**Hand-over after the visit to the shopping-centre operator**

They want an indoor reception robot on wheels with a touch screen for a face. It greets visitors, answers questions, shows films and leads people to a shop. No arms, no load to carry. They run the machines themselves and pay for every repair, so their own technicians must be able to change parts with hand tools. With other customers we plan 1,000 a year.

- Base within 650 mm across, height within 1,250 mm, mass within 40 kg. Two people lift it into a van, where it sees jolts of 2 g.
- Picture of 12 inches or more, its middle 800 to 1,050 mm above the floor.
- The face follows a visitor 75 degrees to either side while the base stands still, and looks 15 degrees up and 10 down.
- A 20 N press on the middle of the screen must not rock the robot.
- At least 1 m/s on smooth floors, often freshly mopped, and ramps of 1 in 12.
- Stop button: standstill within 0.6 m from full speed on a dry, level floor.
- It must never drive off a stair, wet floor or dry.
- Staff can push it away when it is dead; visitors cannot free it.
- Children touch everything: gaps between moving parts follow ISO 13854 for fingers.
- 10 hours on one charge at 45 W average.
- Their docks and chargers suit 25.6 V packs. A dock has two contacts 84 mm apart, 50 mm above the floor, with an infrared beacon midway.
- A site technician changes the battery in 15 minutes.

Price aim: 6,500 euros to the customer, which leaves us about 2,600 for parts and assembly.

We are a metalworking and assembly firm, with plastics bought in. The tooling budget does not stretch to tools with side actions, and there is one crew of fitters.

# The design

**What the brief turns into**

At the 40 kg limit, a 1 in 12 ramp asks for 33 N, rolling for about 8 N and a gentle 0.5 m/s² for 20 N. That is 61 N at the floor, or 1.9 N m at each of two 125 mm wheels. Energy is 45 W × 10 h = 450 Wh. The hard cases are less obvious: the foot of a ramp, a wet floor in front of a stair, and a child's finger under a nodding head.

**Keeping the driven tyres down**

Two driven wheels on the middle line, with castors ahead and behind, turn the robot on the spot. Bolted rigidly, they fail at the ramp. With castor contacts 137 mm ahead and 181 mm behind, the foot of a 1 in 12 ramp leaves a gap of 137/12 × 181/318 = 6.5 mm under the wheels. So each wheel sits on a sprung arm that pivots 92 mm ahead of the axle and moves 7.6 mm down and 7.4 mm up before it meets its stops.

The spring presses with 36 N at 136 mm from the pivot, which is 53 N at the tyre. The unit's own weight adds 28 N, so each tyre carries about 80 N. More would grip better but unload the castors, and they keep the robot from rocking when someone presses the screen.

In-line gear motors of this power are some 150 mm long, and only 97 mm lie between wheel and battery. Hub motors rated at 3.5 N m need no gearbox and fit. They turn at 183 rpm, which is 1.2 m/s.

**Stopping without friction brakes**

Brakes on both wheels take width and money, and the stop itself can do without them. Relays on a brake board short the motor phases whenever the stop button, power switch or a flat battery drops them.

Braking lifts the arms a little. At a friction of 0.5 each tyre keeps 80 × 92/(92 + 0.5 × 54) = 62 N, so both give 62 N of braking. From 1.2 m/s, 35 kg stops in 0.41 m, plus 0.05 m of reaction. At 0.3, on a mopped floor, the total is 0.67 m.

A key switch under the stop button opens the shorts, so staff can free a dead robot and visitors cannot.

**Seeing stairs, legs and table tops**

Two distance sensors look 10 degrees down through the slot in the base and meet the floor about 840 mm ahead of the castors. That is beyond the wet stopping distance. Four more look straight down, ahead of the front castors and behind the rear ones.

The lidar looks through the same slot at the half circle ahead. At that height it misses table tops, so a radar looks through the chest at 555 mm. Ultrasonic sensors cover glass, the sides and the rear. The front bumper moves 4 mm, which reports contact but cushions nothing, so it has a foam face 16 mm deep. At 1.2 m/s the robot's 35 kg carry 25 J, too much for that depth. The controller therefore slows to 0.3 m/s before it reaches anything in its path. At 0.5 m/s² this takes (1.2² − 0.3²)/(2 × 0.5) = 1.35 m, so it starts 2 m away, the range of the ultrasonic sensors. For what turns up nearer it brakes as at a stair. At 0.3 m/s 1.6 J are left, or 160 N on average over 10 mm of foam. Someone who steps in closer than about 0.43 m, or 0.63 m on a mopped floor, is still hit faster. For them the foam must become deeper and the pace among people lower; how far has to be worked out. Impact tests have to confirm both depth and pace.

**A bolted spine, not load-bearing shells**

Shells that carry load would have to come off for every repair and go back exactly. A welded frame would have to be replaced whole. Instead a 4.76 mm steel chassis plate carries wheels, castors and battery. Six posts carry an aluminium upper plate, and two 20 × 40 slotted columns rise 470 mm to a bent steel shoulder plate.

The columns stand with their 40 mm depth fore and aft. A 45 N push at the screen gives 45 × 0.75 = 34 N m at their feet. That is about 560 N on the outer M5 screw of each column, with a 30 mm lever.

Apart from the axle caps, plates and brackets are cut and bent from three gauges. Castings would need tools that 1,000 a year hardly repay.

**A turning neck with wires through it**

The head turns on a hollow aluminium shaft in two 30 × 47 × 9 bearings; the 22 mm bore takes the leads. Taking the head as 4.3 kg at a 150 mm radius, reaching 60 degrees/s in 0.2 s needs 0.5 N m. A 0.55 N m stepper through a 4 to 1 belt gives 1.1 N m at half its rating. Direct drive at the same half rating would give 0.27 N m. The bearings' centres are 29 mm apart, and the 45 N push puts about 400 N on each, which is light duty for this size. Neck and head are sized for a short jerk of 100 N at the head's edge.

**Tilt that stays up and gives way**

The head's weight lies an estimated 50 mm ahead of the tilt axis and 90 mm above it. Its moment grows from 0.7 N m looking up to 3.0 N m looking down. A tension spring gives about 0.5 to 2.9 N m over the same range, so the motor mostly moves inertia.

The motor has a self-locking worm, so the head does not drop without power. A worm cannot be pushed back, though, and a child will push. A spring-loaded friction clutch therefore slips at 3 N m, below the motor's steady 3.5. The encoder reads the other trunnion, so a slip loses no position.

**Fingers under the chin**

A gap that stays 25 mm wide over the whole tilt would give a long bare neck. Chin and nape are therefore soft TPU skins, 2.5 mm thick, with the hollow head behind them. The skins come within about 5 mm of the torso, but the hard shells stay 25 mm away. A curved shroud about the tilt axis closes the neck opening.

**Shells from straight-pull moulds**

Thermoformed shells need cheaper tools, but every boss, screw well and locating tab would be glued in by hand, which one crew cannot do a thousand times. The large shells are injection moulded in ABS, with a 3.2 mm wall.

Without side actions, each mould opens in one line. Head and torso split into front and rear halves, and the base into rings that open vertically. Holes across the opening direction, for sensors, contacts and microphones, are drilled in jigs.

**Power and leads**

A 25.6 V, 20 Ah iron-phosphate pack holds 512 Wh. At 98 mm tall it lies between the wheels, where its 5.4 kg helps stability. Power, control and brake boards sit on one tray, screwed to the columns. Only supply, network, speaker and tilt leads pass the neck, because the computer sits behind the display. The torso's back carries the stop button and switches; their leads have loops, so it can be held off while they are unplugged.

**Building and mending**

Castors, wheel units, sensors, bumper and rear band go onto the chassis plate, then the rim. The upper plate with its columns follows, then deck and foot ring, board tray, neck and head. The torso shells follow, the back with four screws.

The battery goes in from below. With the robot on a stand, its plugs are pulled through a window in the tray, and four screws let it down.

**Check against the brief**

- Size: met, 571 × 568 mm as drawn, up to 650 mm with the changes below, and about 1,100 mm high at any tilt.
- Mass: estimated at 35 kg, to be weighed. The changes below must fit into the 5 kg that are left.
- Van jolts: to be tested. For the lift, two people carry about 17.5 kg each, but no grips are drawn; the frame must get them.
- Picture: met, about 13 inches in view, its middle between 885 and 958 mm over the tilt range.
- Face movement: met, 90 degrees each way, 20 up and 15 down.
- 20 N press: by calculation the castors lift at 183 N × 137/921 = 27 N; to be tested. The clutch holds 31 N at the middle of the picture but only 17 N at its top edge. At its side edge, about 10 N can turn the head.
- Speed: met, 1.2 m/s.
- Ramp: torque is ample. On a wet ramp grip gives about 58 N, enough to climb steadily; to be tested. At its foot the arms hang 6.5 mm lower and grip falls to about 33 N, against some 30 N needed at 40 kg. That is too close, so softer springs with more preload have to be worked out.
- Stop: 0.46 m calculated, or 0.52 m at 40 kg, to be tested.
- Stairs: 840 mm of sight against 670 mm wet, or 760 mm at 40 kg, to be tested, also with edges met at an angle. The wider rim must leave the sensors this view. Astern, at 0.3 m/s, the rear ones look 75 mm past the castors' contacts, against about 45 mm to stop in the wet; this needs a test too.
- Pushing when dead: met by key as drawn; with the brakes, their keyed lever is to be tested.
- Finger gaps: between head and torso the hard shells keep 25 mm; the skins' force, estimated at 10 N or less, is to be tested. At the bumper's ends a gap of 5 to 7.5 mm closes by 4. That misses the 25 mm, so a rubber strip on the rear band covers it outside and below, and the bumper slides inside the strip. A hole of about 5 × 4 mm stays on top; that the whole keeps small fingers out is to be tested.
- Running time: 512/45 = 11.4 h with a new pack, but 9.1 h at 80% of its capacity, which misses the 10 h. A larger pack or an earlier change must make this good, to be confirmed with an aged pack and the brakes' current.
- Docks: met, with the contacts 84 mm apart and 50 mm up, and the receiver midway.
- Battery change in 15 minutes: to be tested; lifting onto the stand takes two people, so for one technician each site gets a hand-cranked lift with a platform that the robot rolls onto, open under the battery.
- Repairs with hand tools: to be tested. To reach the lidar, the deck and all above it must come off, so a deck that opens in front has to be worked out.
- Cost: not costed. Hub motors without gearboxes, bent sheet and straight-pull moulds serve it; the brakes, the wider base and each site's lift add to it. Before release, a priced parts list must be held against the 2,600 euros, and a timed build against one crew and 1,000 a year.

Three weak spots cannot stay. A push of about 45 N at screen height would tip the robot over. Fixed feet near the edge, just high enough to clear the foot of a ramp, must catch it, in a base of up to 650 mm with its foam; the gain has to be tested. There is no holding brake, so on a ramp without power it creeps, at an estimated 0.1 m/s or less. Both wheels need small spring-applied brakes after all, which a keyed lever frees by cable when there is no power; width, price and current have to be worked out. The deck's brow bears an estimated 500 N, so nobody may stand on it, but children will. A metal support on the upper plate must carry an adult there. As drawn, 75 kg would tip the robot from 35 × 137/75 = 64 mm ahead of the front castors, so the feet must hold it up then too, to be tested.

The model below has none of this yet, and must have all of it before release.

design.py (build123d, millimetres) builds the pieces and their assembly, and ends with product, the parts list, where each made piece names the folder of its shop programs. Its other words: bodies: what moves as one, the first standing still; joins: how the copies of a body hold; joints: a tree, each at 0 in the pose drawn; stops: copies that meet at the end of a range; couples: gears, screws, belts and cables; followers: pushed along until they touch; rolls: how it runs on the floor; springs: their two ends; cables: drawn only; order: each copy with the way it comes from, and how far; show: about six seconds of the product at work; along: threaded on before the wire is fixed; yearly: how many are made in a year; spec: the ratings, loads, sizes and flows of such a product; drives: what moves each axis. Part 1 of 5:

FILE: design.py
import functools
import math

from build123d import *


# ---------------------------------------------------------------- sizes: stock and mouldings
LIGHT, STOUT, PLATE = 2.28, 3.04, 4.76  # sheet gauges; each is also its own inside bend radius
WALL, RIB, DRAFT = 3.2, 2.2, 1  # shells
CORNER_R, ROOT_R, WELL_R = WALL / 2, WALL / 4, 1.2  # inside corners between walls, at the roots of ribs, and round screw wells
SHUT_OFF = 4  # the lean of faces on which a mould's halves shut
CLEAR = {2: 2.4, 3: 3.4, 4: 4.5, 5: 5.5, 6: 6.6, 8: 9}  # clearance holes
PITCH = {2: 0.4, 3: 0.5, 4: 0.7, 5: 0.8, 6: 1, 8: 1.25, 12: 1}  # M12 is the fine one
CLINCH = {3: 4.2, 4: 5.4, 5: 6.4, 8: 10.5}  # holes for self-clinching nuts and standoffs
BOSS = {2.2: (5, 1.7), 3.5: (7, 2.7), 4.2: (8.4, 3.3)}  # tapping screw: boss and pilot hole
TIGHT, SNUG = 0.025, 0.012  # what the holes for pressed pins, and the seats for bearing rings, are under size
WELL_D = 11  # room for a screw head in a shell
DOWEL_D, DOWEL_L, DOWEL_OUT, DOWEL_HOLE, DOWEL_SLOT = 3, 8, 3, 3.1, 3.6  # locating dowels, and their holes and slots in the sheet

# ---------------------------------------------------------------- sizes: base
BAND_Z, BAND_TOP, BAND_R, BAND_LEAN, BAND_LIP_R = 20, 93, 264, 6, 246
BEAD_R, BEAD_H = 274, 10
BUMPER_RIB, BUMPER_RIB_HALF = (54, 66), 42  # foot and run-out of the shallow rib across the front; degrees each way
BUMPER_FOAM, BUMPER_FOAM_FOOT, BUMPER_FOAM_HALF = 16, (71, 77), 80  # depth ahead of the bead; height of its foot at the wall and at its face, which leaves the front sonars their view; degrees each way
SEAM_TAPE, SEAM_RUBBER, SEAM_REACH = 0.8, 1.5, (14, 20)  # the strips over the bumper's ends, and their reach ahead and behind
BAND_SEAM, BUMPER_TRAVEL = 0.5, 4  # the bumper stands out by its travel, so pressed home it is still 3 ahead of the rim
BAND_POST_R, BAND_POST_ANGLES, BAND_POST_D = 238, (-68, -20, 20, 68), 19
BAND_SLOT = 6.5  # the rear band's outer screws stand in slots, which take up the scatter of its shrinkage
BUMPER_PAD_Y, BUMPER_PAD_W, BUMPER_PAD_TOP = -244, 92, 69
DOME = [(271, 94), (268, 108), (257, 125), (237, 146), (210, 168), (174, 188), (130, 203)]  # radius, height
SLOT_Z, SLOT_TOP = 125, 146
SLOT_HALF, SIDE_WINDOW = 49, (58, 76)  # degrees from straight ahead
DECK_WELL_R = 130
SLOT_BACK_R, WINDOW_BACK_R, DECK_BORE_R = 172, 228, 82
DECK_SEAM = 0.6  # between deck and rim; it clears what is left of the deck's gate
RING_TOP, RING_R, RING_LEAN = 227.5, 115, 16
RING_GATE_R, RING_GATE_HOLE = 89, 8  # the stub of the foot ring's sprue hangs in a hole of the deck, either way round

CHASSIS_Z, CHASSIS_R = 70, 252
CHASSIS_TOP = CHASSIS_Z + PLATE
POST_D, POST_L, POST_X, POST_YS = 16, 90, 100, (-140, -52, 85)  # the front pair stands in the slot, behind the half circle that the lidar scans
UPPER_Z, UPPER_R, UPPER_FRONT = CHASSIS_TOP + POST_L, 146, -110
UPPER_TOP = UPPER_Z + PLATE
HORN_R, HORN_X = 196, (51, 130)  # two horns of the upper plate carry the deck's brow, and the lidar lifts out between them
BROW_RIB_RS, BROW_RIB_HALF, BROW_RIB_T, BROW_GAP = (182, 191), 43, 1.4, 0.2  # the arc ribs that stand on them; degrees each way
BROW_RIB_Z, BROW_RIB_ANGLES = 153, (-12, 0, 12)  # between the horns they reach down to here, and three more ribs cross them
RIM_STANDOFF, RIM_SCREW_R, RIM_SCREW_ANGLES = 40, 215, (-125, -53.5, 53.5, 125, 180)
DECK_STANDOFF, DECK_SCREW = 8, (86, 33)
DECK_FLOOR = UPPER_TOP + DECK_STANDOFF
LIDAR_Y, LIDAR_Z, LIDAR_D, LIDAR_HEAD_D = -165, 106, 96, 76
SONAR_HOLE, FRONT_SONAR_ANGLE, FRONT_SONAR_Z, SONAR_POCKET = 12.2, 14, 58, 20  # M12 barrels; two lie in the bumper's skin
DOCK_Z, DOCK_ANGLE = 50, 9

# ---------------------------------------------------------------- sizes: torso
TORSO = [(214, 111, 111), (280, 130, 126), (340, 148, 138), (400, 165, 148), (460, 180, 156), (510, 188, 160), (555, 189, 160),
         (600, 185, 156), (636, 175, 148), (665, 160, 136), (688, 139, 120), (704, 116, 102), (714, 88, 80)]  # height, half width, half depth
TORSO_Z, TORSO_TOP, TORSO_SHIFT = 228, 711, 4  # the shift of each half's sections gives the draft at the seam
FLAT_DRAFT = 0.75  # the flats at top, foot and shoulders fall away from the seam
NECK_HOLE = 101
SHOULDER_X, SHOULDER_Z, SHOULDER_LEAN = 174.5, 582, 9
CAP, CAP_RISE = (68, 48), 12  # half height, half width
CAP_WALL, CAP_GAP, CAP_BOSS = 2.4, 0.9, 46
SHOULDER_OPENING, SPEAKER_DEEP, SPEAKER_FRAME_T = (56, 35), 20, 1
DUCT_BORE, DUCT_WALL, DUCT_SEAL, DUCT_SQUEEZE = 61, 1.3, (66, 58, 3), 1  # a duct on a foam ring leads the cone's front to the grille, and the torso is the box behind it
GRILLE_D, GRILLE_SLOT, GRILLE_PITCH, GRILLE_COUNT = 57, 2.5, 5, 11
CHEST_D, CHEST_Y, CHEST_Z, CHEST_LEAN, CHEST_DEEP = 37, -143.7, 648, 21.5, 2
RADAR, RADAR_Y, RADAR_Z, RADAR_PITCH, RADAR_EAR_T = (40, 40, 12), -141, 555, 54, 2  # it ranges tables and rails through the chest, where the wall is upright
SHELL_BRACKETS = {"lower": (300, -88, 104), "upper": (520, -127, 138)}  # height, front face, rear face
FRONT_BOSS_X, REAR_SCREW_X = 75, 46
STOP_Z, STOP_Y, STOP_PAD_D = 590, 146, 62
RELEASE_Z, RELEASE_Y, RELEASE_PAD_D, RELEASE_BLOCK = 517, 153, 38, (43, 43, 58)  # the key switch that frees the wheels for pushing
PANEL_Z, PANEL_Y, PANEL, PANEL_STEP = 425, 138, (40, 100), 31
TORSO_TABS = (262, 360, 460, 682)

# ---------------------------------------------------------------- sizes: head, about the tilt axis with the face upright
POSE_UP = 4
TILT_Z, TILT_UP, TILT_DOWN, PAN_RANGE = 825, 20, 15, 90
HEAD_SEAM = (231, 274, -105, 72, 4.0, 3.2)  # half width, top, bottom, widest line, fullness above and below it
HEAD_FACE, FACE_Y = (189, 237.5, -52.5, 82, 5.0, 3.9), -125
HEAD_BACK, BACK_Y = (105, 160, 15, 85, 3.2, 3.0), 155
FACE_RIM, FACE_T, FACE_GAP = 2.5, 3, 0.5
SCREEN, SCREEN_Z = (286, 170), 96
DISPLAY, DISPLAY_BACK = (306, 192), -108
CAMERA_Z, LENS_D = 212, 9
CAMERA_Y, CAMERA_SCREW_X = -112, 14
LINE_Z, LINE_W, LINE_DEEP = 128, 6, 1.1
NECK_W, NECK_DEEP = 90, 47
CHIN_NOTCH, NAPE_NOTCH = 57, 66
PAD_HALF, PAD_TOPS, PAD_CORNER = 135, {-1: -59, 1: -49}, 14  # chin and nape are soft skins: whatever the pose, the hard shells stay 25 from the torso, as ISO 13854 asks for fingers
PAD_WALL, PAD_LAP, PAD_GAP = 2.5, 6, 0.1
FACE_BOSSES = [(-168, 96), (168, 96), (-110, 210), (110, 210), (-110, -16), (110, -16)]
HEAD_SCREWS, HEAD_SCREW_Y = [(x, z) for x in (-75, 75) for z in (35, 165)], 140
HEAD_TABS = (-128, -92, -52, -20, 20, 52, 92, 128)  # degrees from the crown
VENT, VENT_PITCH, VENT_COUNT, VENT_ZS = (3, 28), 8, 13, (52, 100)
MIC_Y, MIC_SQUARE, MIC_PORT = -5, 46, 2.5
COLLAR_Z, COLLAR_D, COLLAR_WALL, YOKE_Z = TORSO_TOP - 3.5, NECK_HOLE - 3, 2.5, 755
COLLAR_SCREW_X, COLLAR_TOP = 31, YOKE_Z - COLLAR_WALL
COLLAR_R = COLLAR_WALL / 2  # inside corners of collar and shroud
SHROUD_R, SHROUD_W, SHROUD_TOP, SHROUD_GAP, NOTCH_GAP = 105.5, 98, 768, 0.3, 2  # a trough about the tilt axis shuts the notch over the whole range

# ---------------------------------------------------------------- sizes: running gear, all of it
WHEEL_D, WHEEL_W, WHEEL_X = 125, 46, 200
AXLE_Z, AXLE_D, AXLE_FLAT, AXLE_END_X = WHEEL_D / 2, 16, 6.5, 130
AXLE_SHOULDER_X, AXLE_PLAY, AXLE_LEAD_IN = 168, 0.06, 1  # the end of the axle's flat stops on the cap, which sets the track
ARM_X, ARM_W, ARM_Z, ARM_FLANGE_TOP, ARM_SPAN, ARM_EAR_R = 147, 46, 38, 53.5, (-108, 85), 10
ARM_TOP = ARM_Z + STOUT
ARM_TIP = (20, 2)  # the flanges fall away at the rear, and meet the chassis plate only once the rubber stop is squeezed
PIVOT_Y, PIVOT_Z, PIVOT_D, BUSH_D, BUSH_L = -92, 54, 10, 12, 10
DROOP, BUMP_STOP, BUMP_STOP_Y = 4.7, (20, 15), 73
BLOCK, BLOCK_SCREW = (37.4, 30), 10
BLOCK_UNDER = round((PIVOT_Z - ARM_TOP - BLOCK[1] / 2 * math.sin(math.radians(DROOP))) / math.cos(math.radians(DROOP)), 2)  # the arm hangs against this face
BLOCK_RELIEF = 5  # the bevel on its rear edge lets the rising arm squeeze the rubber stop
BLOCK_DOWEL_YS = (-10, 7)  # unlike, so that the block fits only with its bevel to the rear
SADDLE, SADDLE_SCREW, SADDLE_GAP = (30, 52), (7, 16), 0.5
AXLE_CAP_T = 9.53  # plate that stays flat and clear of the saddle with its screws at 4 N m
SPRING_Y, SPRING_D, SPRING_WIRE, SPRING_L, SEAT_T = 44, 24, 2, 55, 2
SPRING_TOP = ARM_TOP + 2 * SEAT_T + SPRING_L
SPRING_RISER_Y, SPRING_FOOT_Y, SPRING_SCREW_X = 62, 83, 12
CASTOR_R, CASTOR_ANGLE, CASTOR_D, CASTOR_W, CASTOR_TRAIL, CASTOR_ROOM = 208, 40, 50, 18, 22, 99  # as far out as they can swivel inside the band
BATTERY, BATTERY_Y, BATTERY_Z, STRAP_W, STRAP_FOAM = (160, 250, 98), 45, BAND_Z + LIGHT, 25, 2  # the foam is 3 thick when free
BATTERY_TOP, BATTERY_VOLTS = BATTERY_Z + BATTERY[2], 25.6
BATTERY_SOCKET, BATTERY_SOCKET_Z, BATTERY_WINDOW = (16, 8.5, 8), 40, (56, 16)  # XT60, sunk in the pack's front, where a hand reaches it from below
GAUGE_SOCKET, GAUGE_SOCKET_X = (10, 6, 8), 19  # JST XH beside it, for the pack's charge gauge
BATTERY_LEAD_Y, BATTERY_LEAD_HOLE = -122, 25
TRAY_SCREW, STRAP_SCREW_X = (60, 141), 97
LIDAR_SCREW, LIDAR_FOOT_SCREW = 27, (64, 22)
BUMPER_SPRING_X, BUMPER_SPRING_Z, BUMPER_SPRING_D, BUMPER_SPRING_WIRE, BUMPER_SPRING_L = 12, 55, 7.5, 0.8, 24
BUMPER_WEB_Y, BUMPER_FOOT_Y = BUMPER_PAD_Y - BUMPER_TRAVEL + 0.15 + BUMPER_SPRING_L, -210
SWITCH_X, SWITCH_Y, SWITCH_PITCH, SWITCH_T = 34, -232.6, 9.5, 6.4  # they switch 8.8 +/- 0.8 from their holes, which is after 1.8 to 3.4 of the bumper's travel
SWITCH_PAD = (20, 8, 4)  # foam, which takes what is left of the travel once a lever has bottomed
DROP_R, DROP_ANGLE, DROP_PITCH = 238, 27, 37  # one looks straight down ahead of each front castor, and one behind each rear castor
FLOOR_AT, FLOOR_ANGLE, FLOOR_DIP = (76, -172), 14, 10
FLOOR_FOOT_L, FLOOR_BRACKET_W, FLOOR_FLANGE, FLOOR_SEAT, FLOOR_SCREW = 22, 46, 24, 17, (12, 14)
GROMMETS, GROMMET_HOLE = [(-30, -162), (30, -162), (22, 210)], 14
RISER_Y, RISER_HOLE = -8, 56
DRIVER, DRIVER_Y, DRIVER_SCREW = (150, 97, 31), 73.5, (66, 24)
IMU_Y, IMU_PITCH = -62, 30

# ---------------------------------------------------------------- sizes: torso frame and neck, all of it
COLUMN, COLUMN_X, COLUMN_L, COLUMN_CORE_Y = (20, 40), 50, 470, 10  # 20 series profile, slot 6
SLOT_MOUTH, SLOT_LIP, SLOT_ROOM, SLOT_DEEP = 6.2, 1.8, 11, 6.25
COLUMN_OUT, COLUMN_BACK = COLUMN_X + COLUMN[0] / 2, COLUMN[1] / 2
BRACKET_H, BRACKET_DOWEL_Z = 30, 11
BOARD_TRAY_SPAN, BOARD_TRAY_SCREW_ZS = (238, 595), (249, 541)
OVER_TRAY, TRAY_WINDOW, SHELF_TOP, SHELF_W, SHELF_HOLE = 569, (82, 32), 603, 72, 25  # the cables pass the window and rise through the shelf
BOARD_T, BOARD_STANDOFF, BOARD_INSET, BOARD_R = 1.6, 10, 5, 3
POWER_BOARD, POWER_BOARD_Z, MOTOR_FUSE = (100, 130), 327, (-12, -40)
CONTROL_BOARD, CONTROL_BOARD_Z = (100, 120), 472
BRAKE_BOARD, BRAKE_BOARD_Z, BRAKE_HALF = (72, 116), 311, 17.5  # each hub motor has one half of it
PHASE_PITCH, PHASE_PEG, PHASE_COLUMNS = 5.7, (2.5, -5.6), {"driver": 2, "motor": 3, "switch": 4}  # Mega-Fit sockets of 4, 6 and 8 ways, so that no two plugs of a side can change places
ROUTER, ROUTER_Z, ROUTER_SCREW = (72, 26, 100), 455, (26, 40)
SHOULDER_PLATE_Z = UPPER_TOP + COLUMN_L
SHOULDER_PLATE_TOP = SHOULDER_PLATE_Z + STOUT
SHOULDER_PLATE, WING_W, WING_BELOW = (66, -62, 104), 80, 56  # half width, front and rear edge
SPEAKER_CUT, SPEAKER_PITCH = 61, 53
HOUSING_D, HOUSING_TOP, HOUSING_SPIGOT, HOUSING_PCD = 78, 682, 51, 63
PAN_BEARING, PAN_BEARING_SPAN = (30, 47, 9), 38  # 6906
SHAFT_D, SHAFT_BORE, SHAFT_END_D, SHAFT_END_Z, SHAFT_PILOT, SHAFT_PCD = 38, 22, 28, 608, 3, 30
CIRCLIP_GROOVE = (28.6, 1.6)  # DIN 471, 30 x 1.5
STOP_D, STOP_DOWEL_L, STOP_PIN_L = 8, 24, 35  # the stops of both axes take 100 N at the edge of the head
STOP_PIN_Z, STOP_DOWEL_R, STOP_DOWEL_ANGLE = 690, 31, 110  # pin and dowel meet 5 degrees past each end of the pan range
HOME_Y, HOME_PITCH, HOME_STANDOFF = -54, 19, 40
BELT_PITCH, BELT_TEETH, BELT_W, BELT_Z, NECK_TEETH, MOTOR_TEETH = 3, 90, 9, 622, 64, 16  # HTD 3M
STEPPER_Y, STEPPER_PITCH = 71.3, 31  # NEMA 17, turned 45 degrees so that the belt covers none of its screws
STEPPER_SLIDE = (-4.5, 1.5)  # slid in, the belt passes over the small pulley's flange
PULLEY_FACE, PULLEY_FLANGE, PULLEY_HUB_L, SHAFT_FLAT = 10.3, 1.2, 7, 0.5
SET_SCREW_OFF = (PULLEY_FACE + PULLEY_HUB_L) / 2 + PULLEY_FLANGE

# ---------------------------------------------------------------- sizes: tilt and head frame, all of it
YOKE_HALF, YOKE_WALL, YOKE_L, YOKE_OVER = 50, 10, 60, 43
TILT_BEARING, TILT_FLANGE = (15, 28, 7), (30.5, 1.5)  # F6902
TILT_STOP_Z, TILT_STOP_X, TILT_STOP_PLAY, TILT_OVERRUN = 33, 40.5, 0.5, 1.5  # a dowel in each cheek of the yoke meets the end of its slot so many degrees past the range
GEARBOX_SCREWS = [(y, z) for y in (-15, 15) for z in (-13, 35)]
ENCODER_SCREWS = [(y, z) for y in (-15, 15) for z in (-15, 15)]
COUNTERBORE = (7.5, 4.5)
DRIVE_D, DRIVE_FLAT = 8, 3
PILOT_D, PILOT_HOLE, TILT_SEAT_DEEP = 13, 13.03, 7.5  # the gearbox's bush and the encoder's spigot centre in holes that are reamed in line
MAGNET, MAGNET_HOLE = (6, 2.5), 6.1
CHEEK_X, TRUNNION_D, TRUNNION_T, TRUNNION_PILOT, TRUNNION_PCD, TRUNNION_END_X = 59, 36, 6, 16, 26, 43.5
LINING_T, CLUTCH_FLATS, CLUTCH_PLAY, CLUTCH_THREAD = 1.5, 13, 0.04, 12  # the broached plate has half a degree of lash on the flats
CLUTCH_SPRING_D, CLUTCH_SPRING_WIRE, CLUTCH_SPRING_L, WASHER = 23, 3, 20, (24, 13, 2.5)  # ISO 7089
BALANCE_X, BALANCE_D, BALANCE_WIRE = -72, 14, 1.8  # a tension spring carries the head's weight
YOKE_POST, CHEEK_POST, YOKE_POST_L, CHEEK_POST_L, POST_NECK = (22, -50), (100, 25), 22, 11, 4  # its posts, from the tilt axis, and their reach to the groove
CHEEK_SCREW_X, CHEEK_SCREW_ZS, CHEEK_SPAN, CHEEK_REAR_SPAN = 75, (-16, 202), (-24, 214), (20, 180)
DISPLAY_PLATE_BACK, VESA, DISPLAY_PLUG_Z = DISPLAY_BACK + LIGHT, 100, 165
COMPUTER, COMPUTER_SCREW = (100, 72), (46, 32)
BRIDGE_TOP, BRIDGE_W, BRIDGE_SCREW, MIC_SCREW_R = 248.5, 66, (20, 200), 20


# ---------------------------------------------------------------- forms
BASE, TOP = (Align.CENTER, Align.CENTER, Align.MIN), (Align.CENTER, Align.CENTER, Align.MAX)
X, Y, Z = Vector(1, 0, 0), Vector(0, 1, 0), Vector(0, 0, 1)


def sin(degrees):
    return math.sin(math.radians(degrees))


def cos(degrees):
    return math.cos(math.radians(degrees))


def tan(degrees):
    return math.tan(math.radians(degrees))


def bearing(radius, angle):
    """The point in plan at that angle from straight ahead."""
    return radius * sin(angle), -radius * cos(angle)


def facing(at, way, across=None):
    """The plane through a point that looks along way."""
    way = Vector(way).normalized()
    return Plane(at, across or (Y if abs(way.X) > 0.99 else X - way * way.X), way)


def taper(plane, d, length, draft=DRAFT):
    """A round boss or pocket that widens from the plane on."""
    return Solid.make_cone(d / 2, d / 2 + length * tan(draft), length, plane)


def pilot(seat, screw, depth):
    """The cored hole in a boss for a tapping screw."""
    return taper(seat, BOSS[screw][1] + 0.1, depth, -0.55)


def tapered_pad(plane, wide, high, radius, length, draft=DRAFT):
    """A rib, pad or pocket with round corners that widens from the plane on."""
    with BuildPart() as pad:
        for along in (0, length):
            grow = along * tan(draft)
            with BuildSketch(plane.offset(along)):
                RectangleRounded(wide + 2 * grow, high + 2 * grow, radius + grow)
        loft(ruled=True)
    return pad.part


def round_end(solid, way, radius):
    """A boss or pocket with a round edge at the end that lies toward way."""
    return solid.fillet(radius, solid.faces().filter_by(GeomType.PLANE).sort_by(Axis((0, 0, 0), way))[-1].edges())


def roots(part):
    """The edges round the bosses and cups that stand on a wall which has no holes yet."""
    return [edge for face in part.faces() for root in face.inner_wires() for edge in root.edges()]


def turned(points, rounds=()):
    """The solid of a closed (radius, height) outline about z; rounds gives (point, radius) for corners."""
    with BuildPart() as solid:
        with BuildSketch(Plane.XZ) as section:
            Polygon(*points, align=None)
            for corner, radius in rounds:
                fillet(section.vertices().sort_by_distance((*corner, 0))[0], radius)
        revolve(axis=Axis.Z)
    return solid.part


def folded(plane, line, t, width, corner=3):
    """A strip of sheet that lies to the left of a line of corners, bent to an inside radius of its thickness, and centred on the plane."""
    points = [Vector(point) for point in line]
    lefts = [Z.cross(b - a).normalized() for a, b in zip(points, points[1:])]
    mitres = [lefts[0], *[(a + b) / (1 + a.dot(b)) for a, b in zip(lefts, lefts[1:])], lefts[-1]]
    others = [point + mitre * t for point, mitre in zip(points, mitres)]
    with BuildPart() as strip:
        with BuildSketch(plane.offset(-width / 2)) as section:
            Polygon(*points, *reversed(others), align=None)
            for k, (a, b) in enumerate(zip(lefts, lefts[1:]), 1):
                turns_left = a.cross(b).Z > 0
                fillet(section.vertices().sort_by_distance(points[k])[0], t * (1 + turns_left))
                fillet(section.vertices().sort_by_distance(others[k])[0], t * (2 - turns_left))
        extrude(amount=width, dir=plane.z_dir)
        if corner:
            fillet(across_sheet(strip.part, t), corner)
    return strip.part


def across_sheet(part, t):
    """The corners of a sheet piece's outline."""
    return [edge for edge in part.edges().filter_by(GeomType.LINE) if abs(edge.length - t) < 1e-4]


def mirrored(half):
    """A line of points with its mirror image about x = 0 in front of it."""
    return [(-x, y) for x, y in reversed(half)] + list(half)


def four(x, y, about=(0, 0)):
    """The corners of a rectangle of holes."""
    return [(about[0] + i * x, about[1] + j * y) for i in (-1, 1) for j in (-1, 1)]


def circle_of(pcd, count=4, first=45):
    return [bearing(pcd / 2, first + k * 360 / count) for k in range(count)]


def tapped(plane, d, depth):
    """A blind tapped hole that goes in against the plane's normal: thread, drilled run-out and drill point."""
    core, drilled = (d - PITCH[d]) / 2, depth + 3 * PITCH[d]
    return plane.location * turned([(0, 0), (d / 2, 0), (d / 2, -depth), (core, -depth), (core, -drilled), (0, -drilled - 0.6 * core)])


def blind(plane, d, depth):
    """A reamed blind hole, with the drill's run-out under it."""
    core = round(d - 0.2, 1) / 2
    return plane.location * turned([(0, 0), (d / 2, 0), (d / 2, -depth), (core, -depth), (core, -depth - 0.5), (0, -depth - 0.5 - 0.6 * core)])


def countersink(plane, d):
    """What a 90 degree spot drill takes out under the plane."""
    return plane.location * turned([(0, 0), (d / 2, 0), (0, -d / 2)])


def normals(line):
    """Unit normals to the left of a line of 2D points."""
    ways = [Vector(line[min(k + 1, len(line) - 1)]) - Vector(line[max(k - 1, 0)]) for k in range(len(line))]
    return [(-way.Y / way.length, way.X / way.length) for way in ways]


def dome_section(inset=0.0):
    """Half a section of the base's dome, from below the rim's edge up to the well."""
    line = [(r + inset * nr, z + inset * nz) for (r, z), (nr, nz) in zip(DOME, normals(DOME))]
    with BuildSketch() as section:
        with BuildLine():
            Spline(*line)
            Polyline(line[-1], (0, line[-1][1]), (0, BAND_Z), (line[0][0] + 2, BAND_Z), line[0])
        make_face()
    return section.sketch


@functools.cache
def dome(inset=0.0):
    with BuildPart() as solid:
        revolve(Plane.YZ * dome_section(inset), Axis.Z)
    return solid.part


def sector(start, end, low, high):
    """A window between two bearings, wider below for draft."""
    with BuildPart() as window:
        for z in (low, high):
            spread = 0.012 * (high - z)
            with BuildSketch(Plane.XY.offset(z)):
                Polygon(bearing(DECK_WELL_R + 30, end + spread), bearing(DECK_WELL_R + 30, start - spread), bearing(480, start - spread), bearing(480, end + spread), align=None)
        loft(ruled=True)
    return window.part


def shoulder_plane(side):
    """The flat under a shoulder cap: x up the flat, z outward."""
    return Plane((side * SHOULDER_X, 0, SHOULDER_Z), (-side * sin(SHOULDER_LEAN), 0, cos(SHOULDER_LEAN)), (side * cos(SHOULDER_LEAN), 0, sin(SHOULDER_LEAN)))


@functools.cache
def torso_body(side, inset=0.0):
    """Half of the torso: side is -1 in front and 1 behind. An inset body runs on past the seam and the foot."""
    slopes = normals([((a + b) / 2, z) for z, a, b in TORSO])
    lean = Y * side * tan(FLAT_DRAFT)
    with BuildPart() as body:
        for (z, a, b), (nr, nz) in zip(TORSO, slopes):
            with BuildSketch(Plane((0, -side * TORSO_SHIFT, z + inset * nz), -side * Y, Z)):
                Ellipse(b + TORSO_SHIFT + inset * nr, a + inset * nr)
        loft()
        split(bisect_by=facing((0, -side * bool(inset), 0), Y * side))
        split(bisect_by=facing((0, 0, TORSO_TOP - inset), -Z - lean))
        split(bisect_by=facing((0, 0, TORSO_Z - 2 * inset), Z - lean))
        for flat in (shoulder_plane(-1), shoulder_plane(1)):
            split(bisect_by=facing(flat.offset(-inset).origin, -flat.z_dir - lean))
    return body.part


def squircle(half, top, bottom, mid, n_top, n_low, y=0.0, inset=0.0):
    """A full oval across y, as a face."""
    points = []
    for k in range(40):
        across, up = sin(9 * k), -cos(9 * k)
        n, high = (n_top, top - mid) if up > 0 else (n_low, mid - bottom)
        reach = (abs(across) ** n + abs(up) ** n) ** (1 / n)
        points.append(Vector((half - inset) * across / reach, y, mid + (high - inset) * up / reach))
    return Face(Wire([Edge.make_spline(points, periodic=True, parameters=list(range(41)))]))


@functools.cache
def head_body(side, inset=0.0):
    """Half of the head: side is -1 in front and 1 behind. Its outline runs from the seam to the flat end along a drafted quarter ellipse."""
    end, depth = (HEAD_FACE, -FACE_Y) if side < 0 else (HEAD_BACK, BACK_Y)
    draw, last, lean = HEAD_SEAM[0] - end[0], 86, 0.07
    sections = []
    for k in range(-1, 12):
        turn = last * (1 - (1 - k / 11) ** (1.5 if side < 0 else 1.1))
        along = sin(turn) / sin(last)
        share = lean * along + (1 - lean) * math.copysign(1 - cos(turn), k) / (1 - cos(last))
        rise, run = depth * cos(turn) / sin(last), draw * (lean * cos(turn) / sin(last) + (1 - lean) * abs(sin(turn)) / (1 - cos(last)))
        slope = math.hypot(rise, run)
        row = [a + (b - a) * share for a, b in zip(HEAD_SEAM, end)]
        sections.append(squircle(*row, side * (depth * along - inset * run / slope), inset * rise / slope))
    with BuildPart() as body:
        loft(sections)
        split(bisect_by=facing((0, -side * bool(inset), 0), Y * side))
    return body.part


def seam_tab(body, origin, way, length):
    """A rib on the wall of a front shell whose nose goes into the rear shell and lines the two up."""
    wall = body.find_intersection_points(Axis(origin + Y * -0.01, way))[-1]
    plane = Plane(wall[0], Vector(wall[1].X, 0, wall[1].Z), -Y)
    with BuildPart() as tab:
        add(tapered_pad(Plane(plane.from_local_coords((-2.5, 0, 0.6)), plane.x_dir, -Y), 8, 1.5, 0.4, length, 0.5))
        add(tapered_pad(Plane(plane.from_local_coords((-3.5, 0, -4)), plane.x_dir, -Y), 5.6, 1.3, 0.4, 4.8, 0.5))
    return tab.part


# ---------------------------------------------------------------- base shells
SIDES = (-1, 1)
CASTORS = four(*bearing(CASTOR_R, 180 - CASTOR_ANGLE))
POSTS = [(side * POST_X, y) for side in SIDES for y in POST_YS]


def band_radius(z):
    return BAND_R + (z - BAND_Z) * tan(BAND_LEAN)


def band_body(inset=0.0):
    """The black band as a full solid. Inside the bead it leans as a shut-off, since the core runs on past the band's ends."""
    bead_z, top = BAND_TOP - BEAD_H + 0.5 * inset, BAND_TOP + inset
    lean = (top - bead_z - 1.5) * tan(SHUT_OFF) if inset else 0.3
    side = [(band_radius(z) - inset, z) for z in (BAND_Z + inset, bead_z - 1)]
    outline = [(0, BAND_Z + inset), *side, (BEAD_R - inset - lean, bead_z + 1.5), (BEAD_R - inset, top), (0, top)]
    return turned(outline, [(outline[1], 6 - inset)]).rotate(Axis.Z, 90)


def band_posts(side):
    """Where a band half is screwed under the chassis plate."""
    return [(x, -side * y) for x, y in (bearing(BAND_POST_R, angle) for angle in BAND_POST_ANGLES)]


def band_well(x, y, top, grow=0.0):
    return taper(facing((x, y, top + grow), -Z), BAND_POST_D - 4.4 + 2 * grow, top)


def band_mouth():
    """The opening inside the band's lower lip, with a scallop where each castor swivels."""
    with BuildPart() as mouth:
        add(taper(facing((0, 0, BAND_Z), Z), 2 * BAND_LIP_R, WALL + 1, SHUT_OFF))
        add([taper(facing((x, y, BAND_Z), Z), CASTOR_ROOM, WALL + 1, SHUT_OFF) for x, y in CASTORS])
    return mouth.part


def band_half(side, shift, top, floor):
    """Half of the band with its four hollow posts, which reach up to top and are floor thick there."""
    with BuildPart() as band:
        add(band_body())
        add(band_body(WALL), mode=Mode.SUBTRACT)
        add(band_mouth(), mode=Mode.SUBTRACT)
        split(bisect_by=facing((0, side * BAND_SEAM, BAND_TOP), Y * side + Z * tan(DRAFT)))
        for x, y in band_posts(side):
            out = Vector(x, y + shift).normalized()
            add(taper(facing((x, y + shift, top), -Z), BAND_POST_D, top - BAND_Z))
            add(tapered_pad(facing(Vector(x, y + shift, top - 14) + out * 18, -Z, out), 24, 1.5, 0.4, top - 15 - BAND_Z, 0.5) & band_body(WALL / 2))
            add(band_well(x, y + shift, top - floor), mode=Mode.SUBTRACT)
    return band.part


BUMPER_POST_TOP, BUMPER_POST_FLOOR, BAND_FLOOR = CHASSIS_Z - 0.5, 3.5, 3
SHOULDER_D, GUIDE_PLAY = 5, 0.8


def front_sonar_seat(side):
    """The floor of a pocket in the bumper, upright but for its draft, looking outward."""
    angle, radius = side * FRONT_SONAR_ANGLE, band_radius(FRONT_SONAR_Z - SONAR_POCKET / 2) + SONAR_POCKET / 2 * tan(DRAFT)
    return facing((*bearing(radius, angle), FRONT_SONAR_Z), (*bearing(1, angle), -tan(DRAFT)), Vector(bearing(1, angle + 90)))


def sonar_pocket(side, grow=0.0):
    """It runs out downward into the leaning wall; grown, it is the wall behind it."""
    seat, deep = front_sonar_seat(side), 8
    top = seat.from_local_coords((0, SONAR_POCKET / 2 + grow, -grow)) + Z.cross(seat.x_dir) * -deep / 2
    return tapered_pad(facing(top, -Z, seat.x_dir), SONAR_POCKET + 1.5 * grow, deep, 1 + grow / 2, SONAR_POCKET + 2 + 1.5 * grow)


def bumper_rib():
    """Its face stands upright but for the draft, and runs out upward into the leaning wall."""
    low, high = BUMPER_RIB
    with BuildPart() as rib:
        with BuildSketch(Plane.XZ.rotated((0, 0, -90 - BUMPER_RIB_HALF))):
            Polygon((band_radius(low) - 1, low), (band_radius(high) - (high - low) * tan(DRAFT), low), (band_radius(high), high), (band_radius(high) - 1, high), align=None)
        revolve(axis=Axis.Z, revolution_arc=2 * BUMPER_RIB_HALF)
    return rib.part


def make_bumper(drilled=True):
    """Pressed home, it is concentric with the base."""
    with BuildPart() as bumper:
        add(band_half(-1, BUMPER_TRAVEL / 2, BUMPER_POST_TOP, BUMPER_POST_FLOOR))
        add(bumper_rib())
        with BuildSketch(Plane.XY.offset(BUMPER_POST_TOP)):  # guide slots for the shoulder screws
            with Locations(*[(x, y + BUMPER_TRAVEL / 2) for x, y in band_posts(-1)]):
                SlotOverall(SHOULDER_D + BUMPER_TRAVEL, SHOULDER_D + GUIDE_PLAY, rotation=90)
        extrude(amount=-BUMPER_POST_FLOOR - 1, mode=Mode.SUBTRACT)
        tall = BUMPER_PAD_TOP - BAND_Z  # pad for springs and switches, tied to the wall
        add(tapered_pad(facing((0, BUMPER_PAD_Y - 1.2, BUMPER_PAD_TOP), -Z), BUMPER_PAD_W, 2.4, 0.6, tall, 0.5))
        for x in (-SWITCH_X, -BUMPER_SPRING_X, BUMPER_SPRING_X, SWITCH_X):
            add(tapered_pad(facing((x, BUMPER_PAD_Y - 16.2, BUMPER_PAD_TOP - 4), -Z), 1.5, 30, 0.4, tall - 5, 0.5) & band_body(WALL / 2))
        for side in SIDES:
            add(sonar_pocket(side, WALL) & band_body(WALL / 4))
            add(sonar_pocket(side), mode=Mode.SUBTRACT)
        if drilled:
            with Locations(*map(front_sonar_seat, SIDES)):
                Cylinder(SONAR_HOLE / 2, 3 * WALL, mode=Mode.SUBTRACT)
    return bumper.part


def dock_plane(angle):
    """On the outside of the rear band, looking outward."""
    radius = band_radius(DOCK_Z)
    x, y = bearing(1, 180 + angle)
    return facing((radius * x, radius * y, DOCK_Z), (x, y, -tan(BAND_LEAN)))


DOCK_HOLES = [(-DOCK_ANGLE, CLEAR[5]), (0, SONAR_HOLE), (DOCK_ANGLE, CLEAR[5])]


def make_rear_band(drilled=True):
    right, *middle, left = band_posts(1)
    with BuildPart() as band:
        add(band_half(1, 0, CHASSIS_Z, BAND_FLOOR))
        with BuildSketch(Plane.XY.offset(CHASSIS_Z)):
            with Locations(*middle):
                Circle(CLEAR[4] / 2)
            for x, y in right, left:  # each slot points between the two round holes
                with Locations((x, y)):
                    SlotOverall(BAND_SLOT, CLEAR[4], rotation=math.degrees(math.atan2(y - middle[0][1], x)))
        extrude(amount=-BAND_FLOOR - 1, mode=Mode.SUBTRACT)
        for angle, d in DOCK_HOLES if drilled else ():  # charge contacts and dock receiver
            with Locations(dock_plane(angle)):
                Cylinder(d / 2, 3 * WALL, mode=Mode.SUBTRACT)
    return band.part


RIM_SCREWS = [bearing(RIM_SCREW_R, angle) for angle in RIM_SCREW_ANGLES]
RIM_Z, RIM_SEAT, DECK_Z = DOME[0][1] + 0.1, CHASSIS_TOP + RIM_STANDOFF, SLOT_Z + DECK_SEAM
SONAR_Z = (SLOT_Z + SLOT_TOP) / 2
SONARS = [facing((*bearing(WINDOW_BACK_R * cos((SIDE_WINDOW[1] - SIDE_WINDOW[0]) / 2), angle), SONAR_Z), bearing(1, angle)) for angle in (-sum(SIDE_WINDOW) / 2, sum(SIDE_WINDOW) / 2)]


def slot_wall(start, end, back):
    """The wall round one pocket behind the deck's windows."""
    corners = [Vector(*bearing(r, angle), SLOT_TOP) for r, angle in ((260, start), (back, start), (back, end), (260, end))]
    way, tall = (corners[1] - corners[0]).normalized(), SLOT_TOP - SLOT_Z + 1
    spread = tall * tan(0.5)
    with BuildPart() as wall:
        with BuildLine() as plan:
            FilletPolyline(*corners, radius=CORNER_R)
        with BuildSketch(facing(corners[0], way, Z.cross(way))):
            Polygon((0, 0), (-spread, -tall), (RIB + spread, -tall), (RIB, 0), align=None)
        sweep(path=plan.wire())
        add(dome(WALL + 0.6), mode=Mode.INTERSECT)
    return wall.part


POCKETS = [(-SLOT_HALF, SLOT_HALF, SLOT_BACK_R), (*SIDE_WINDOW, WINDOW_BACK_R), (-SIDE_WINDOW[1], -SIDE_WINDOW[0], WINDOW_BACK_R)]


def rim_well(x, y, grow=0.0):
    return round_end(taper(facing((x, y, RIM_SEAT + 3 - grow), Z), WELL_D + 2 * grow, SLOT_Z - RIM_SEAT, 2), -Z, WELL_R + grow)


def make_rim(drilled=True):
    with BuildPart() as room:
        add(dome(WALL))
        split(bisect_by=Plane.XY.offset(SLOT_Z - 3), keep=Keep.BOTTOM)
        fillet(room.edges().sort_by(Axis.Z)[-1], CORNER_R)
    with BuildPart() as rim:
        add(dome())
        split(bisect_by=Plane.XY.offset(SLOT_Z), keep=Keep.BOTTOM)
        split(bisect_by=Plane.XY.offset(RIM_Z))
        add(room.part, mode=Mode.SUBTRACT)
        with BuildSketch(Plane.XY.offset(SLOT_Z)) as opening:  # for battery, posts, cables and wheels
            with Locations((0, BATTERY_Y)):
                Rectangle(BATTERY[0] + 80, BATTERY[1] + 50)
            Rectangle(456, 80)
            fillet(opening.vertices(), 8)
            with Locations((0, LIDAR_Y)):
                Circle(LIDAR_D / 2 + 2)
            with Locations(*POSTS):
                Circle(POST_D / 2 + 1.5)
        extrude(amount=-4, mode=Mode.SUBTRACT)
        add([slot_wall(*pocket) for pocket in POCKETS])
        fillet(rim.edges(Select.LAST).filter_by_position(Axis.Z, SLOT_Z - 0.01, SLOT_Z + 0.01), ROOT_R)
        add([round_end(taper(facing((x, y, RIM_SEAT), Z), WELL_D + 2 * RIB, SLOT_Z - RIM_SEAT - 1, 2), -Z, WELL_R + RIB) for x, y in RIM_SCREWS])
        fillet(rim.edges(Select.LAST).group_by(Axis.Z, tol_digits=2)[-1], WELL_R)
        add([rim_well(x, y) for x, y in RIM_SCREWS], mode=Mode.SUBTRACT)
        with Locations(*[(x, y, RIM_SEAT + 4) for x, y in RIM_SCREWS]):
            Hole(CLEAR[4] / 2, 5)
        if drilled:
            with Locations(*SONARS):
                Cylinder(SONAR_HOLE / 2, 8, mode=Mode.SUBTRACT)
    return rim.part


def deck_well(inset=0.0):
    """Half a section of the hollow in the deck that the foot ring stands in."""
    floor, top = DECK_FLOOR + 3 - inset, DOME[-1][1] + 5
    with BuildSketch() as section:
        Polygon((0, floor), (DECK_WELL_R - 2 + inset, floor), (DECK_WELL_R + 1 + inset, top), (0, top), align=None)
        fillet(section.vertices().sort_by_distance((DECK_WELL_R, floor, 0))[0], 2 + inset)
    return section.sketch


def deck_room(inset):
    """Half a section of the room under the deck."""
    return dome_section(inset) - deck_well(inset)


def brow_ribs():
    """They hand a load on the brow to the upper plate: 500 N sinks its edge by 6 to 8"""
    top, seat = DOME[-1][1], UPPER_TOP + BROW_GAP
    blade = mirrored([(BROW_RIB_T / 2, BROW_RIB_Z), (BROW_RIB_T / 2 + (top - BROW_RIB_Z) * tan(0.55), top)])
    with BuildPart() as arcs:
        with BuildSketch(Plane.XZ.rotated((0, 0, -180))):
            with Locations(*[(r, 0) for r in BROW_RIB_RS]):
                Polygon(*blade, align=None)
            add(dome_section(WALL / 2), mode=Mode.INTERSECT)
        revolve(axis=Axis.Z, revolution_arc=180)
        for side in SIDES:  # their ends run out into the wall
            split(bisect_by=facing((*bearing(HORN_R, side * BROW_RIB_HALF), seat), (*bearing(1, side * (BROW_RIB_HALF - 90)), tan(25))))
        with BuildSketch(Plane.XZ) as horn:
            Polygon((HORN_X[0] - 7, BROW_RIB_Z - 1), (HORN_R, BROW_RIB_Z - 1), (HORN_R, seat), (HORN_X[0] - 4, seat), align=None)
            fillet(horn.vertices().sort_by(Axis.X)[1], 3)
            mirror(about=Plane.YZ)
        extrude(amount=HORN_R, mode=Mode.SUBTRACT)
    with BuildPart() as spoke:
        with BuildSketch(Plane.XZ.offset(DECK_WELL_R)):
            Polygon(*blade, align=None)
        extrude(amount=DOME[0][0] - DECK_WELL_R)
        with BuildSketch(Plane.YZ.rotated((0, 0, 180))):
            add(deck_room(WALL / 2))
            Polygon((DECK_WELL_R, DECK_FLOOR + 6), (DECK_WELL_R, BROW_RIB_Z), (BROW_RIB_RS[0] - 5, BROW_RIB_Z), align=None, mode=Mode.SUBTRACT)
        extrude(amount=WALL, both=True, mode=Mode.INTERSECT)
    return [*arcs.part.solids(), *[spoke.part.rotate(Axis.Z, angle) for angle in BROW_RIB_ANGLES]]


def make_deck():
    with BuildSketch() as room:
        add(deck_room(WALL - 0.2))
        fillet(room.vertices().sort_by(Axis.Y)[-1], CORNER_R)
    with BuildPart() as deck:
        with BuildSketch(Plane.YZ) as section:
            add(deck_room(0))
            fillet(section.vertices().sort_by(Axis.Y)[-1], 3)
            add(room.sketch, mode=Mode.SUBTRACT)
            with Locations((0, DECK_Z)):
                Rectangle(600, 200, align=(Align.CENTER, Align.MAX), mode=Mode.SUBTRACT)
            Rectangle(2 * DECK_BORE_R, 600, mode=Mode.SUBTRACT)
        revolve(axis=Axis.Z)
        for start, end, _ in POCKETS:
            add(sector(start, end, SLOT_Z - 1, SLOT_TOP), mode=Mode.SUBTRACT)
        add(brow_ribs())
        with Locations((0, 0, DECK_FLOOR + 4)):
            with GridLocations(2 * DECK_SCREW[0], 2 * DECK_SCREW[1], 2, 2):
                Hole(CLEAR[4] / 2, 5)
            with GridLocations(0, 2 * RING_GATE_R, 1, 2):
                Hole(RING_GATE_HOLE / 2, 5)
    return deck.part


RING_Z, RING_WALL = DECK_FLOOR + 3, 2.5


def ring_body(inset=0.0):
    """The foot ring as a full solid, running on above its top."""
    low, high = RING_Z + inset, RING_TOP + 5 + inset
    outline = [(0, low), *[(RING_R - inset + (z - RING_TOP) * tan(RING_LEAN), z) for z in (low, high)], (0, high)]
    return turned(outline, [(outline[1], 3.5 - inset)])


def over_ring():
    """What lies above the ring, whose top follows the drafted foot of the torso."""
    with BuildPart() as above:
        with BuildSketch(Plane.YZ):
            Polygon((0, RING_TOP), *mirrored([(200, RING_TOP + 60), (200, RING_TOP + 200 * tan(FLAT_DRAFT))])[::-1], align=None)
        extrude(amount=200, both=True)
    return above.part


def make_foot_ring():
    with BuildPart() as ring:
        add(ring_body())
        add(ring_body(RING_WALL), mode=Mode.SUBTRACT)
        add(over_ring(), mode=Mode.SUBTRACT)
        with Locations((0, 0, RING_Z + RING_WALL + 1)):
            Hole(DECK_BORE_R, 5)
            with GridLocations(2 * DECK_SCREW[0], 2 * DECK_SCREW[1], 2, 2):
                Hole(CLEAR[4] / 2, 5)
    return ring.part


# ---------------------------------------------------------------- torso shells
def torso_openings(grow=0.0):
    """Half-round notches at the seam, for the neck and the loudspeakers."""
    with BuildPart() as openings:
        with Locations((0, 0, TORSO_TOP - 8)):
            Cylinder(NECK_HOLE / 2 + grow, 80, align=BASE)
        with BuildSketch(shoulder_plane(-1).offset(-8), shoulder_plane(1).offset(-8)):
            Ellipse(SHOULDER_OPENING[0] + grow, SHOULDER_OPENING[1] + grow)
        extrude(amount=90)
    return openings.part


def torso_half(side):
    with BuildPart() as shell:
        add(torso_body(side))
        add(torso_body(side, WALL), mode=Mode.SUBTRACT)
        add(torso_openings(), mode=Mode.SUBTRACT)
    return shell.part


CHEST = facing((0, CHEST_Y, CHEST_Z), (0, -cos(CHEST_LEAN), sin(CHEST_LEAN)))
CHEST_SEAT, CHEST_DRAFT = CHEST.offset(-CHEST_DEEP), 28
RADAR_SCREWS = [(side * RADAR_PITCH / 2, RADAR_Z) for side in SIDES]


def chest_recess(grow=0.0):
    """The window's seat; its wall leans enough to leave the mould forward."""
    return taper(CHEST_SEAT.offset(-grow), CHEST_D - 0.6 + 2 * grow, 6, CHEST_DRAFT)


def make_torso_front():
    mid, room = torso_body(-1, WALL / 2), torso_body(-1, WALL)
    with BuildPart() as shell:
        add(torso_half(-1))
        add(chest_recess(), mode=Mode.SUBTRACT)
        with Locations(facing(CHEST_SEAT.origin, Y)):  # for the presence sensor
            Cylinder(9.5, 24, mode=Mode.SUBTRACT)
        for z, front, _ in SHELL_BRACKETS.values():  # bosses, screwed from inside
            for x in (-FRONT_BOSS_X, FRONT_BOSS_X):
                seat = facing((x, front, z), -Y)
                add(taper(seat, BOSS[4.2][0], 30, 0.55) & mid)
                add(pilot(seat, 4.2, 16), mode=Mode.SUBTRACT)
        for x, z in RADAR_SCREWS:
            seat = facing((x, RADAR_Y, z), -Y)
            add(taper(seat, BOSS[4.2][0], 30, 0.55) & mid)
            add(pilot(seat, 4.2, 14), mode=Mode.SUBTRACT)
        for z in TORSO_TABS:
            for side in (-1, 1):
                add(seam_tab(room, Vector(0, 0, z), X * side, 50) & (mid + tab_room()))
    return shell.part


def tab_room():
    """What lies behind the seam, where the noses of the tabs stand."""
    return Solid.make_box(600, 6, 1200, Plane((-300, 0.5, -200)))


def torso_pockets(grow=0.0):
    """Wells and recesses in the back: four screws, the stop button, the release switch and the service panel. Their floors lie grow further in."""
    pockets = [taper(facing((x, rear + 3 - grow, z), Y), WELL_D + 1.5 * grow, 35) for z, _, rear in SHELL_BRACKETS.values() for x in (-REAR_SCREW_X, REAR_SCREW_X)]
    pockets.append(taper(facing((0, STOP_Y - grow, STOP_Z), Y), STOP_PAD_D + 1.5 * grow, 30, 5))
    pockets.append(taper(RELEASE_SEAT.offset(-grow), RELEASE_PAD_D + 1.5 * grow, 30, 5))
    pockets.append(tapered_pad(facing((0, PANEL_Y - grow, PANEL_Z), Y), PANEL[0] + 1.5 * grow, PANEL[1] + 1.5 * grow, 12 + 0.75 * grow, 35, 5))
    return [round_end(pocket, -Y, WELL_R + grow / 2) for pocket in pockets]


STOP_SEAT, RELEASE_SEAT = facing((0, STOP_Y, STOP_Z), Y), facing((0, RELEASE_Y, RELEASE_Z), Y)
BUTTON_SEAT, SOCKET_SEAT, REAR_SONAR_SEAT = (facing((0, PANEL_Y, PANEL_Z + k * PANEL_STEP), Y) for k in (1, 0, -1))
TORSO_SCREW_SEATS = [facing((x, rear + 3, z), Y) for z, _, rear in SHELL_BRACKETS.values() for x in (-REAR_SCREW_X, REAR_SCREW_X)]

def make_torso_rear():
    with BuildPart() as shell:
        add(torso_half(1))
        for cup in torso_pockets(3):
            add(cup & torso_body(1, WALL / 2))
        fillet(roots(shell.part), CORNER_R)
        add(torso_pockets(), mode=Mode.SUBTRACT)
        for seat, d in [(STOP_SEAT, 22.3), (RELEASE_SEAT, 22.3), (BUTTON_SEAT, 19.2), (SOCKET_SEAT, 12.2), (REAR_SONAR_SEAT, SONAR_HOLE), *[(seat, CLEAR[4]) for seat in TORSO_SCREW_SEATS]]:
            with Locations(seat):
                Hole(d / 2, 4)
    return shell.part


def cap_body(inset=0.0):
    """A shoulder cap as a full solid: a piece of a spheroid inside an oval edge."""
    crown = CAP_RISE - 2.6
    radius = (CAP[1] ** 2 + crown**2) / (2 * crown)
    with BuildPart() as edge:
        for z in (CAP_GAP - inset, CAP_RISE + 1):
            with BuildSketch(Plane.XY.offset(z)):
                Ellipse(CAP[0] - inset - z * tan(3), CAP[1] - inset - z * tan(3))
        loft(ruled=True)
    with BuildPart() as body:
        with BuildSketch(Plane.XY.offset(CAP_RISE - radius)):
            Ellipse(radius * CAP[0] / CAP[1] - inset, radius - inset)
            split(bisect_by=Plane.XZ)
        revolve(axis=Axis((0, 0, CAP_RISE - radius), X))
        add(edge.part, mode=Mode.INTERSECT)
    return body.part


def make_shoulder_cap():
    with BuildPart() as cap:
        add(cap_body())
        add(cap_body(CAP_WALL), mode=Mode.SUBTRACT)
        mouth = facing((0, 0, SPEAKER_FRAME_T + DUCT_SEAL[2] - DUCT_SQUEEZE - SPEAKER_DEEP), Z)
        duct = taper(mouth, DUCT_BORE + 2 * DUCT_WALL, SPEAKER_DEEP + CAP_RISE, 0.55) - taper(mouth, DUCT_BORE, SPEAKER_DEEP + CAP_RISE, -0.55)
        add(duct - (Solid.make_cylinder(DUCT_BORE, 2 * CAP_RISE) - cap_body(CAP_WALL / 2)))
        with BuildSketch():  # sound slots
            for x in ((k - GRILLE_COUNT // 2) * GRILLE_PITCH for k in range(GRILLE_COUNT)):
                with Locations((x, 0)):
                    SlotOverall(math.sqrt(GRILLE_D**2 - 4 * x**2), GRILLE_SLOT, rotation=90)
        extrude(amount=CAP_RISE + 1, mode=Mode.SUBTRACT)
        for x in (-CAP_BOSS, CAP_BOSS):
            seat = facing((x, 0, -SPEAKER_DEEP), Z)
            add(taper(seat, BOSS[3.5][0], SPEAKER_DEEP + 6.5, 0.55))
            add(pilot(seat, 3.5, SPEAKER_DEEP + 5), mode=Mode.SUBTRACT)
    return cap.part


WINDOW_EDGE = 1.2


def make_chest_window():
    edge, crown = WINDOW_EDGE, CHEST_DEEP + 0.5
    with BuildPart() as window:
        with BuildSketch(Plane.XZ):
            with BuildLine():
                rim = (CHEST_D / 2 - 1 + edge * tan(CHEST_DRAFT), edge)
                Polyline((0, crown), (0, 0), (CHEST_D / 2 - 1, 0), rim)
                TangentArc((0, crown), rim, tangent=(1, 0))
            make_face()
        revolve(axis=Axis.Z)
    return window.part


# ---------------------------------------------------------------- head shells
def line_band(side, wide, draft=0.0):
    """The slab at the height of the dark line, widest at the seam."""
    depth = -FACE_Y if side < 0 else BACK_Y
    with BuildPart() as band:
        with BuildSketch(Plane.YZ):
            half = wide / 2 + (depth + 5) * tan(draft)
            Polygon((-side * 3, LINE_Z - half), (side * (depth + 2), LINE_Z - wide / 2), (side * (depth + 2), LINE_Z + wide / 2), (-side * 3, LINE_Z + half), align=None)
        extrude(amount=HEAD_SEAM[0] + 10, both=True)
    return band.part


def neck_notch(side, grow=0.0):
    """The opening for the neck under the head."""
    reach, half = (CHIN_NOTCH if side < 0 else NAPE_NOTCH) + grow, SHROUD_W / 2 + NOTCH_GAP + grow
    with BuildPart() as notch:
        with BuildSketch(Plane.XY.offset(HEAD_SEAM[2] + 25)) as plan:
            Polygon((-half - 1.2, -side * 5), (half + 1.2, -side * 5), (half, side * reach), (-half, side * reach), align=None)
            fillet(plan.vertices().group_by(Axis.Y)[-1 if side > 0 else 0], 6 + grow)
        extrude(amount=90, dir=-Z)
    return notch.part


def pad_opening(side, grow=0.0):
    """The opening for the soft pad under one head shell, widest at the seam."""
    depth, high = (-FACE_Y if side < 0 else BACK_Y) + 2, 80
    return tapered_pad(facing((0, side * depth, PAD_TOPS[side] - high / 2), -Y * side), 2 * (PAD_HALF + grow), high + 2 * grow, PAD_CORNER + grow, depth + 5, 0.55)


def pad_body(side, inset=0.0):
    """A soft pad as a full solid: flush in the opening, with a lap inside the shell. An inset body runs on past the lap's edge."""
    with BuildPart() as body:
        add(head_body(side, inset) & pad_opening(side, -PAD_GAP - inset))
        add(head_body(side, WALL + PAD_GAP + inset) & pad_opening(side, PAD_LAP + inset))
    return body.part


def soft_pad(side):
    """A skin of 85 Shore A with the hollow head behind it, bonded by its lap; a finger under the nodding head dents it"""
    with BuildPart() as pad:
        add(pad_body(side))
        add(pad_body(side, PAD_WALL), mode=Mode.SUBTRACT)
        add(neck_notch(side), mode=Mode.SUBTRACT)
    return pad.part


def make_chin_pad():
    return soft_pad(-1)


def make_nape_pad():
    return soft_pad(1)


MIC_PORTS = {side: [(x, MIC_Y + side * MIC_SQUARE / 2, HEAD_SEAM[1]) for x in (-MIC_SQUARE / 2, MIC_SQUARE / 2)] for side in (-1, 1)}


def head_half(side, drilled):
    with BuildPart() as shell:
        add(head_body(side))
        add(head_body(side, WALL), mode=Mode.SUBTRACT)
        add(line_band(side, LINE_W + 0.2, 0.55) - head_body(side, LINE_DEEP), mode=Mode.SUBTRACT)
        add(pad_opening(side), mode=Mode.SUBTRACT)
        if drilled:
            with Locations(*MIC_PORTS[side]):
                Hole(MIC_PORT / 2, 10)
    return shell.part


def face_recess(grow=0.0):
    """The seat of the face panel; grown, the wall behind it."""
    floor = FACE_Y + FACE_T + grow
    with BuildPart() as recess:
        extrude(squircle(*HEAD_FACE, floor, FACE_RIM - FACE_GAP - 0.6 * grow), amount=FACE_T + 1, dir=-Y)
    return recess.part


def make_head_front(drilled=True):
    floor = FACE_Y + FACE_T + 3
    mid, room = head_body(-1, WALL / 2), head_body(-1, WALL)
    with BuildPart() as shell:
        add(head_half(-1, drilled))
        add(face_recess(3))
        add(face_recess(), mode=Mode.SUBTRACT)
        with BuildSketch(Plane.XZ.offset(-floor - 1)):
            with Locations((0, SCREEN_Z)):
                RectangleRounded(DISPLAY[0] + 2, DISPLAY[1] + 2, 3)
            with Locations((0, CAMERA_Z)):
                Circle(LENS_D / 2 + FACE_GAP)
        extrude(amount=5, mode=Mode.SUBTRACT)
        bosses = [(x, DISPLAY_BACK, z, 4.2) for x, z in FACE_BOSSES] + [(x, CAMERA_Y, CAMERA_Z, 2.2) for x in (-CAMERA_SCREW_X, CAMERA_SCREW_X)]
        for x, y, z, screw in bosses:
            seat = facing((x, y, z), -Y)
            add(taper(seat, BOSS[screw][0], y - floor + 0.5))
            add(pilot(seat, screw, y - floor + 1), mode=Mode.SUBTRACT)
        for angle in HEAD_TABS:
            add(seam_tab(room, Vector(0, 0, HEAD_SEAM[3]), (sin(angle), 0, cos(angle)), 85) & (mid + tab_room()))
    return shell.part


def head_wells(grow=0.0):
    return [taper(facing((x, HEAD_SCREW_Y + 3 - grow, z), Y), WELL_D + 1.5 * grow, 25) for x, z in HEAD_SCREWS]


def head_vents():
    """Two rows of slots in the back."""
    return [tapered_pad(facing(((k - VENT_COUNT // 2) * VENT_PITCH, BACK_Y - WALL - 1, z), Y), *VENT, 1.2, WALL + 2, 2) for z in VENT_ZS for k in range(VENT_COUNT)]


def make_head_rear(drilled=True):
    with BuildPart() as shell:
        add(head_half(1, drilled))
        for cup in head_wells(3):
            add(cup & head_body(1, WALL / 2))
        add(head_wells(), mode=Mode.SUBTRACT)
        with BuildSketch(Plane.XZ.offset(-HEAD_SCREW_Y + 1)):
            with Locations(*HEAD_SCREWS):
                Circle(CLEAR[4] / 2)
        extrude(amount=-5, mode=Mode.SUBTRACT)
        add(head_vents(), mode=Mode.SUBTRACT)
    return shell.part


def make_face_panel():
    with BuildPart() as panel:
        with BuildSketch():
            add(Plane.XZ.to_local_coords(squircle(*HEAD_FACE, 0, FACE_RIM)))
            with Locations((0, SCREEN_Z)):
                RectangleRounded(SCREEN[0] + 2 * FACE_GAP, SCREEN[1] + 2 * FACE_GAP, 1, mode=Mode.SUBTRACT)
            with Locations((0, CAMERA_Z)):
                Circle(LENS_D / 2 + FACE_GAP, mode=Mode.SUBTRACT)
        extrude(amount=FACE_T, dir=Z)
    return panel.part


@functools.cache
def line_strip(side):
    """Trim tape in the groove of one head shell."""
    with BuildPart() as strip:
        add(line_band(side, LINE_W) & head_body(side, 0.1))
        add(head_body(side, LINE_DEEP - 0.05), mode=Mode.SUBTRACT)
        split(bisect_by=facing((0, side * 0.2, 0), Y * side))
        if side < 0:
            add(face_recess(0.5), mode=Mode.SUBTRACT)
    return strip.part


def cheek_strip(side):
    with BuildPart() as strip:
        add(line_strip(-1).solids().sort_by(Axis.X)[side > 0])
    return strip.part


def make_left_cheek_strip():
    return cheek_strip(1)


def make_right_cheek_strip():
    return cheek_strip(-1)


def make_nape_strip():
    return line_strip(1)
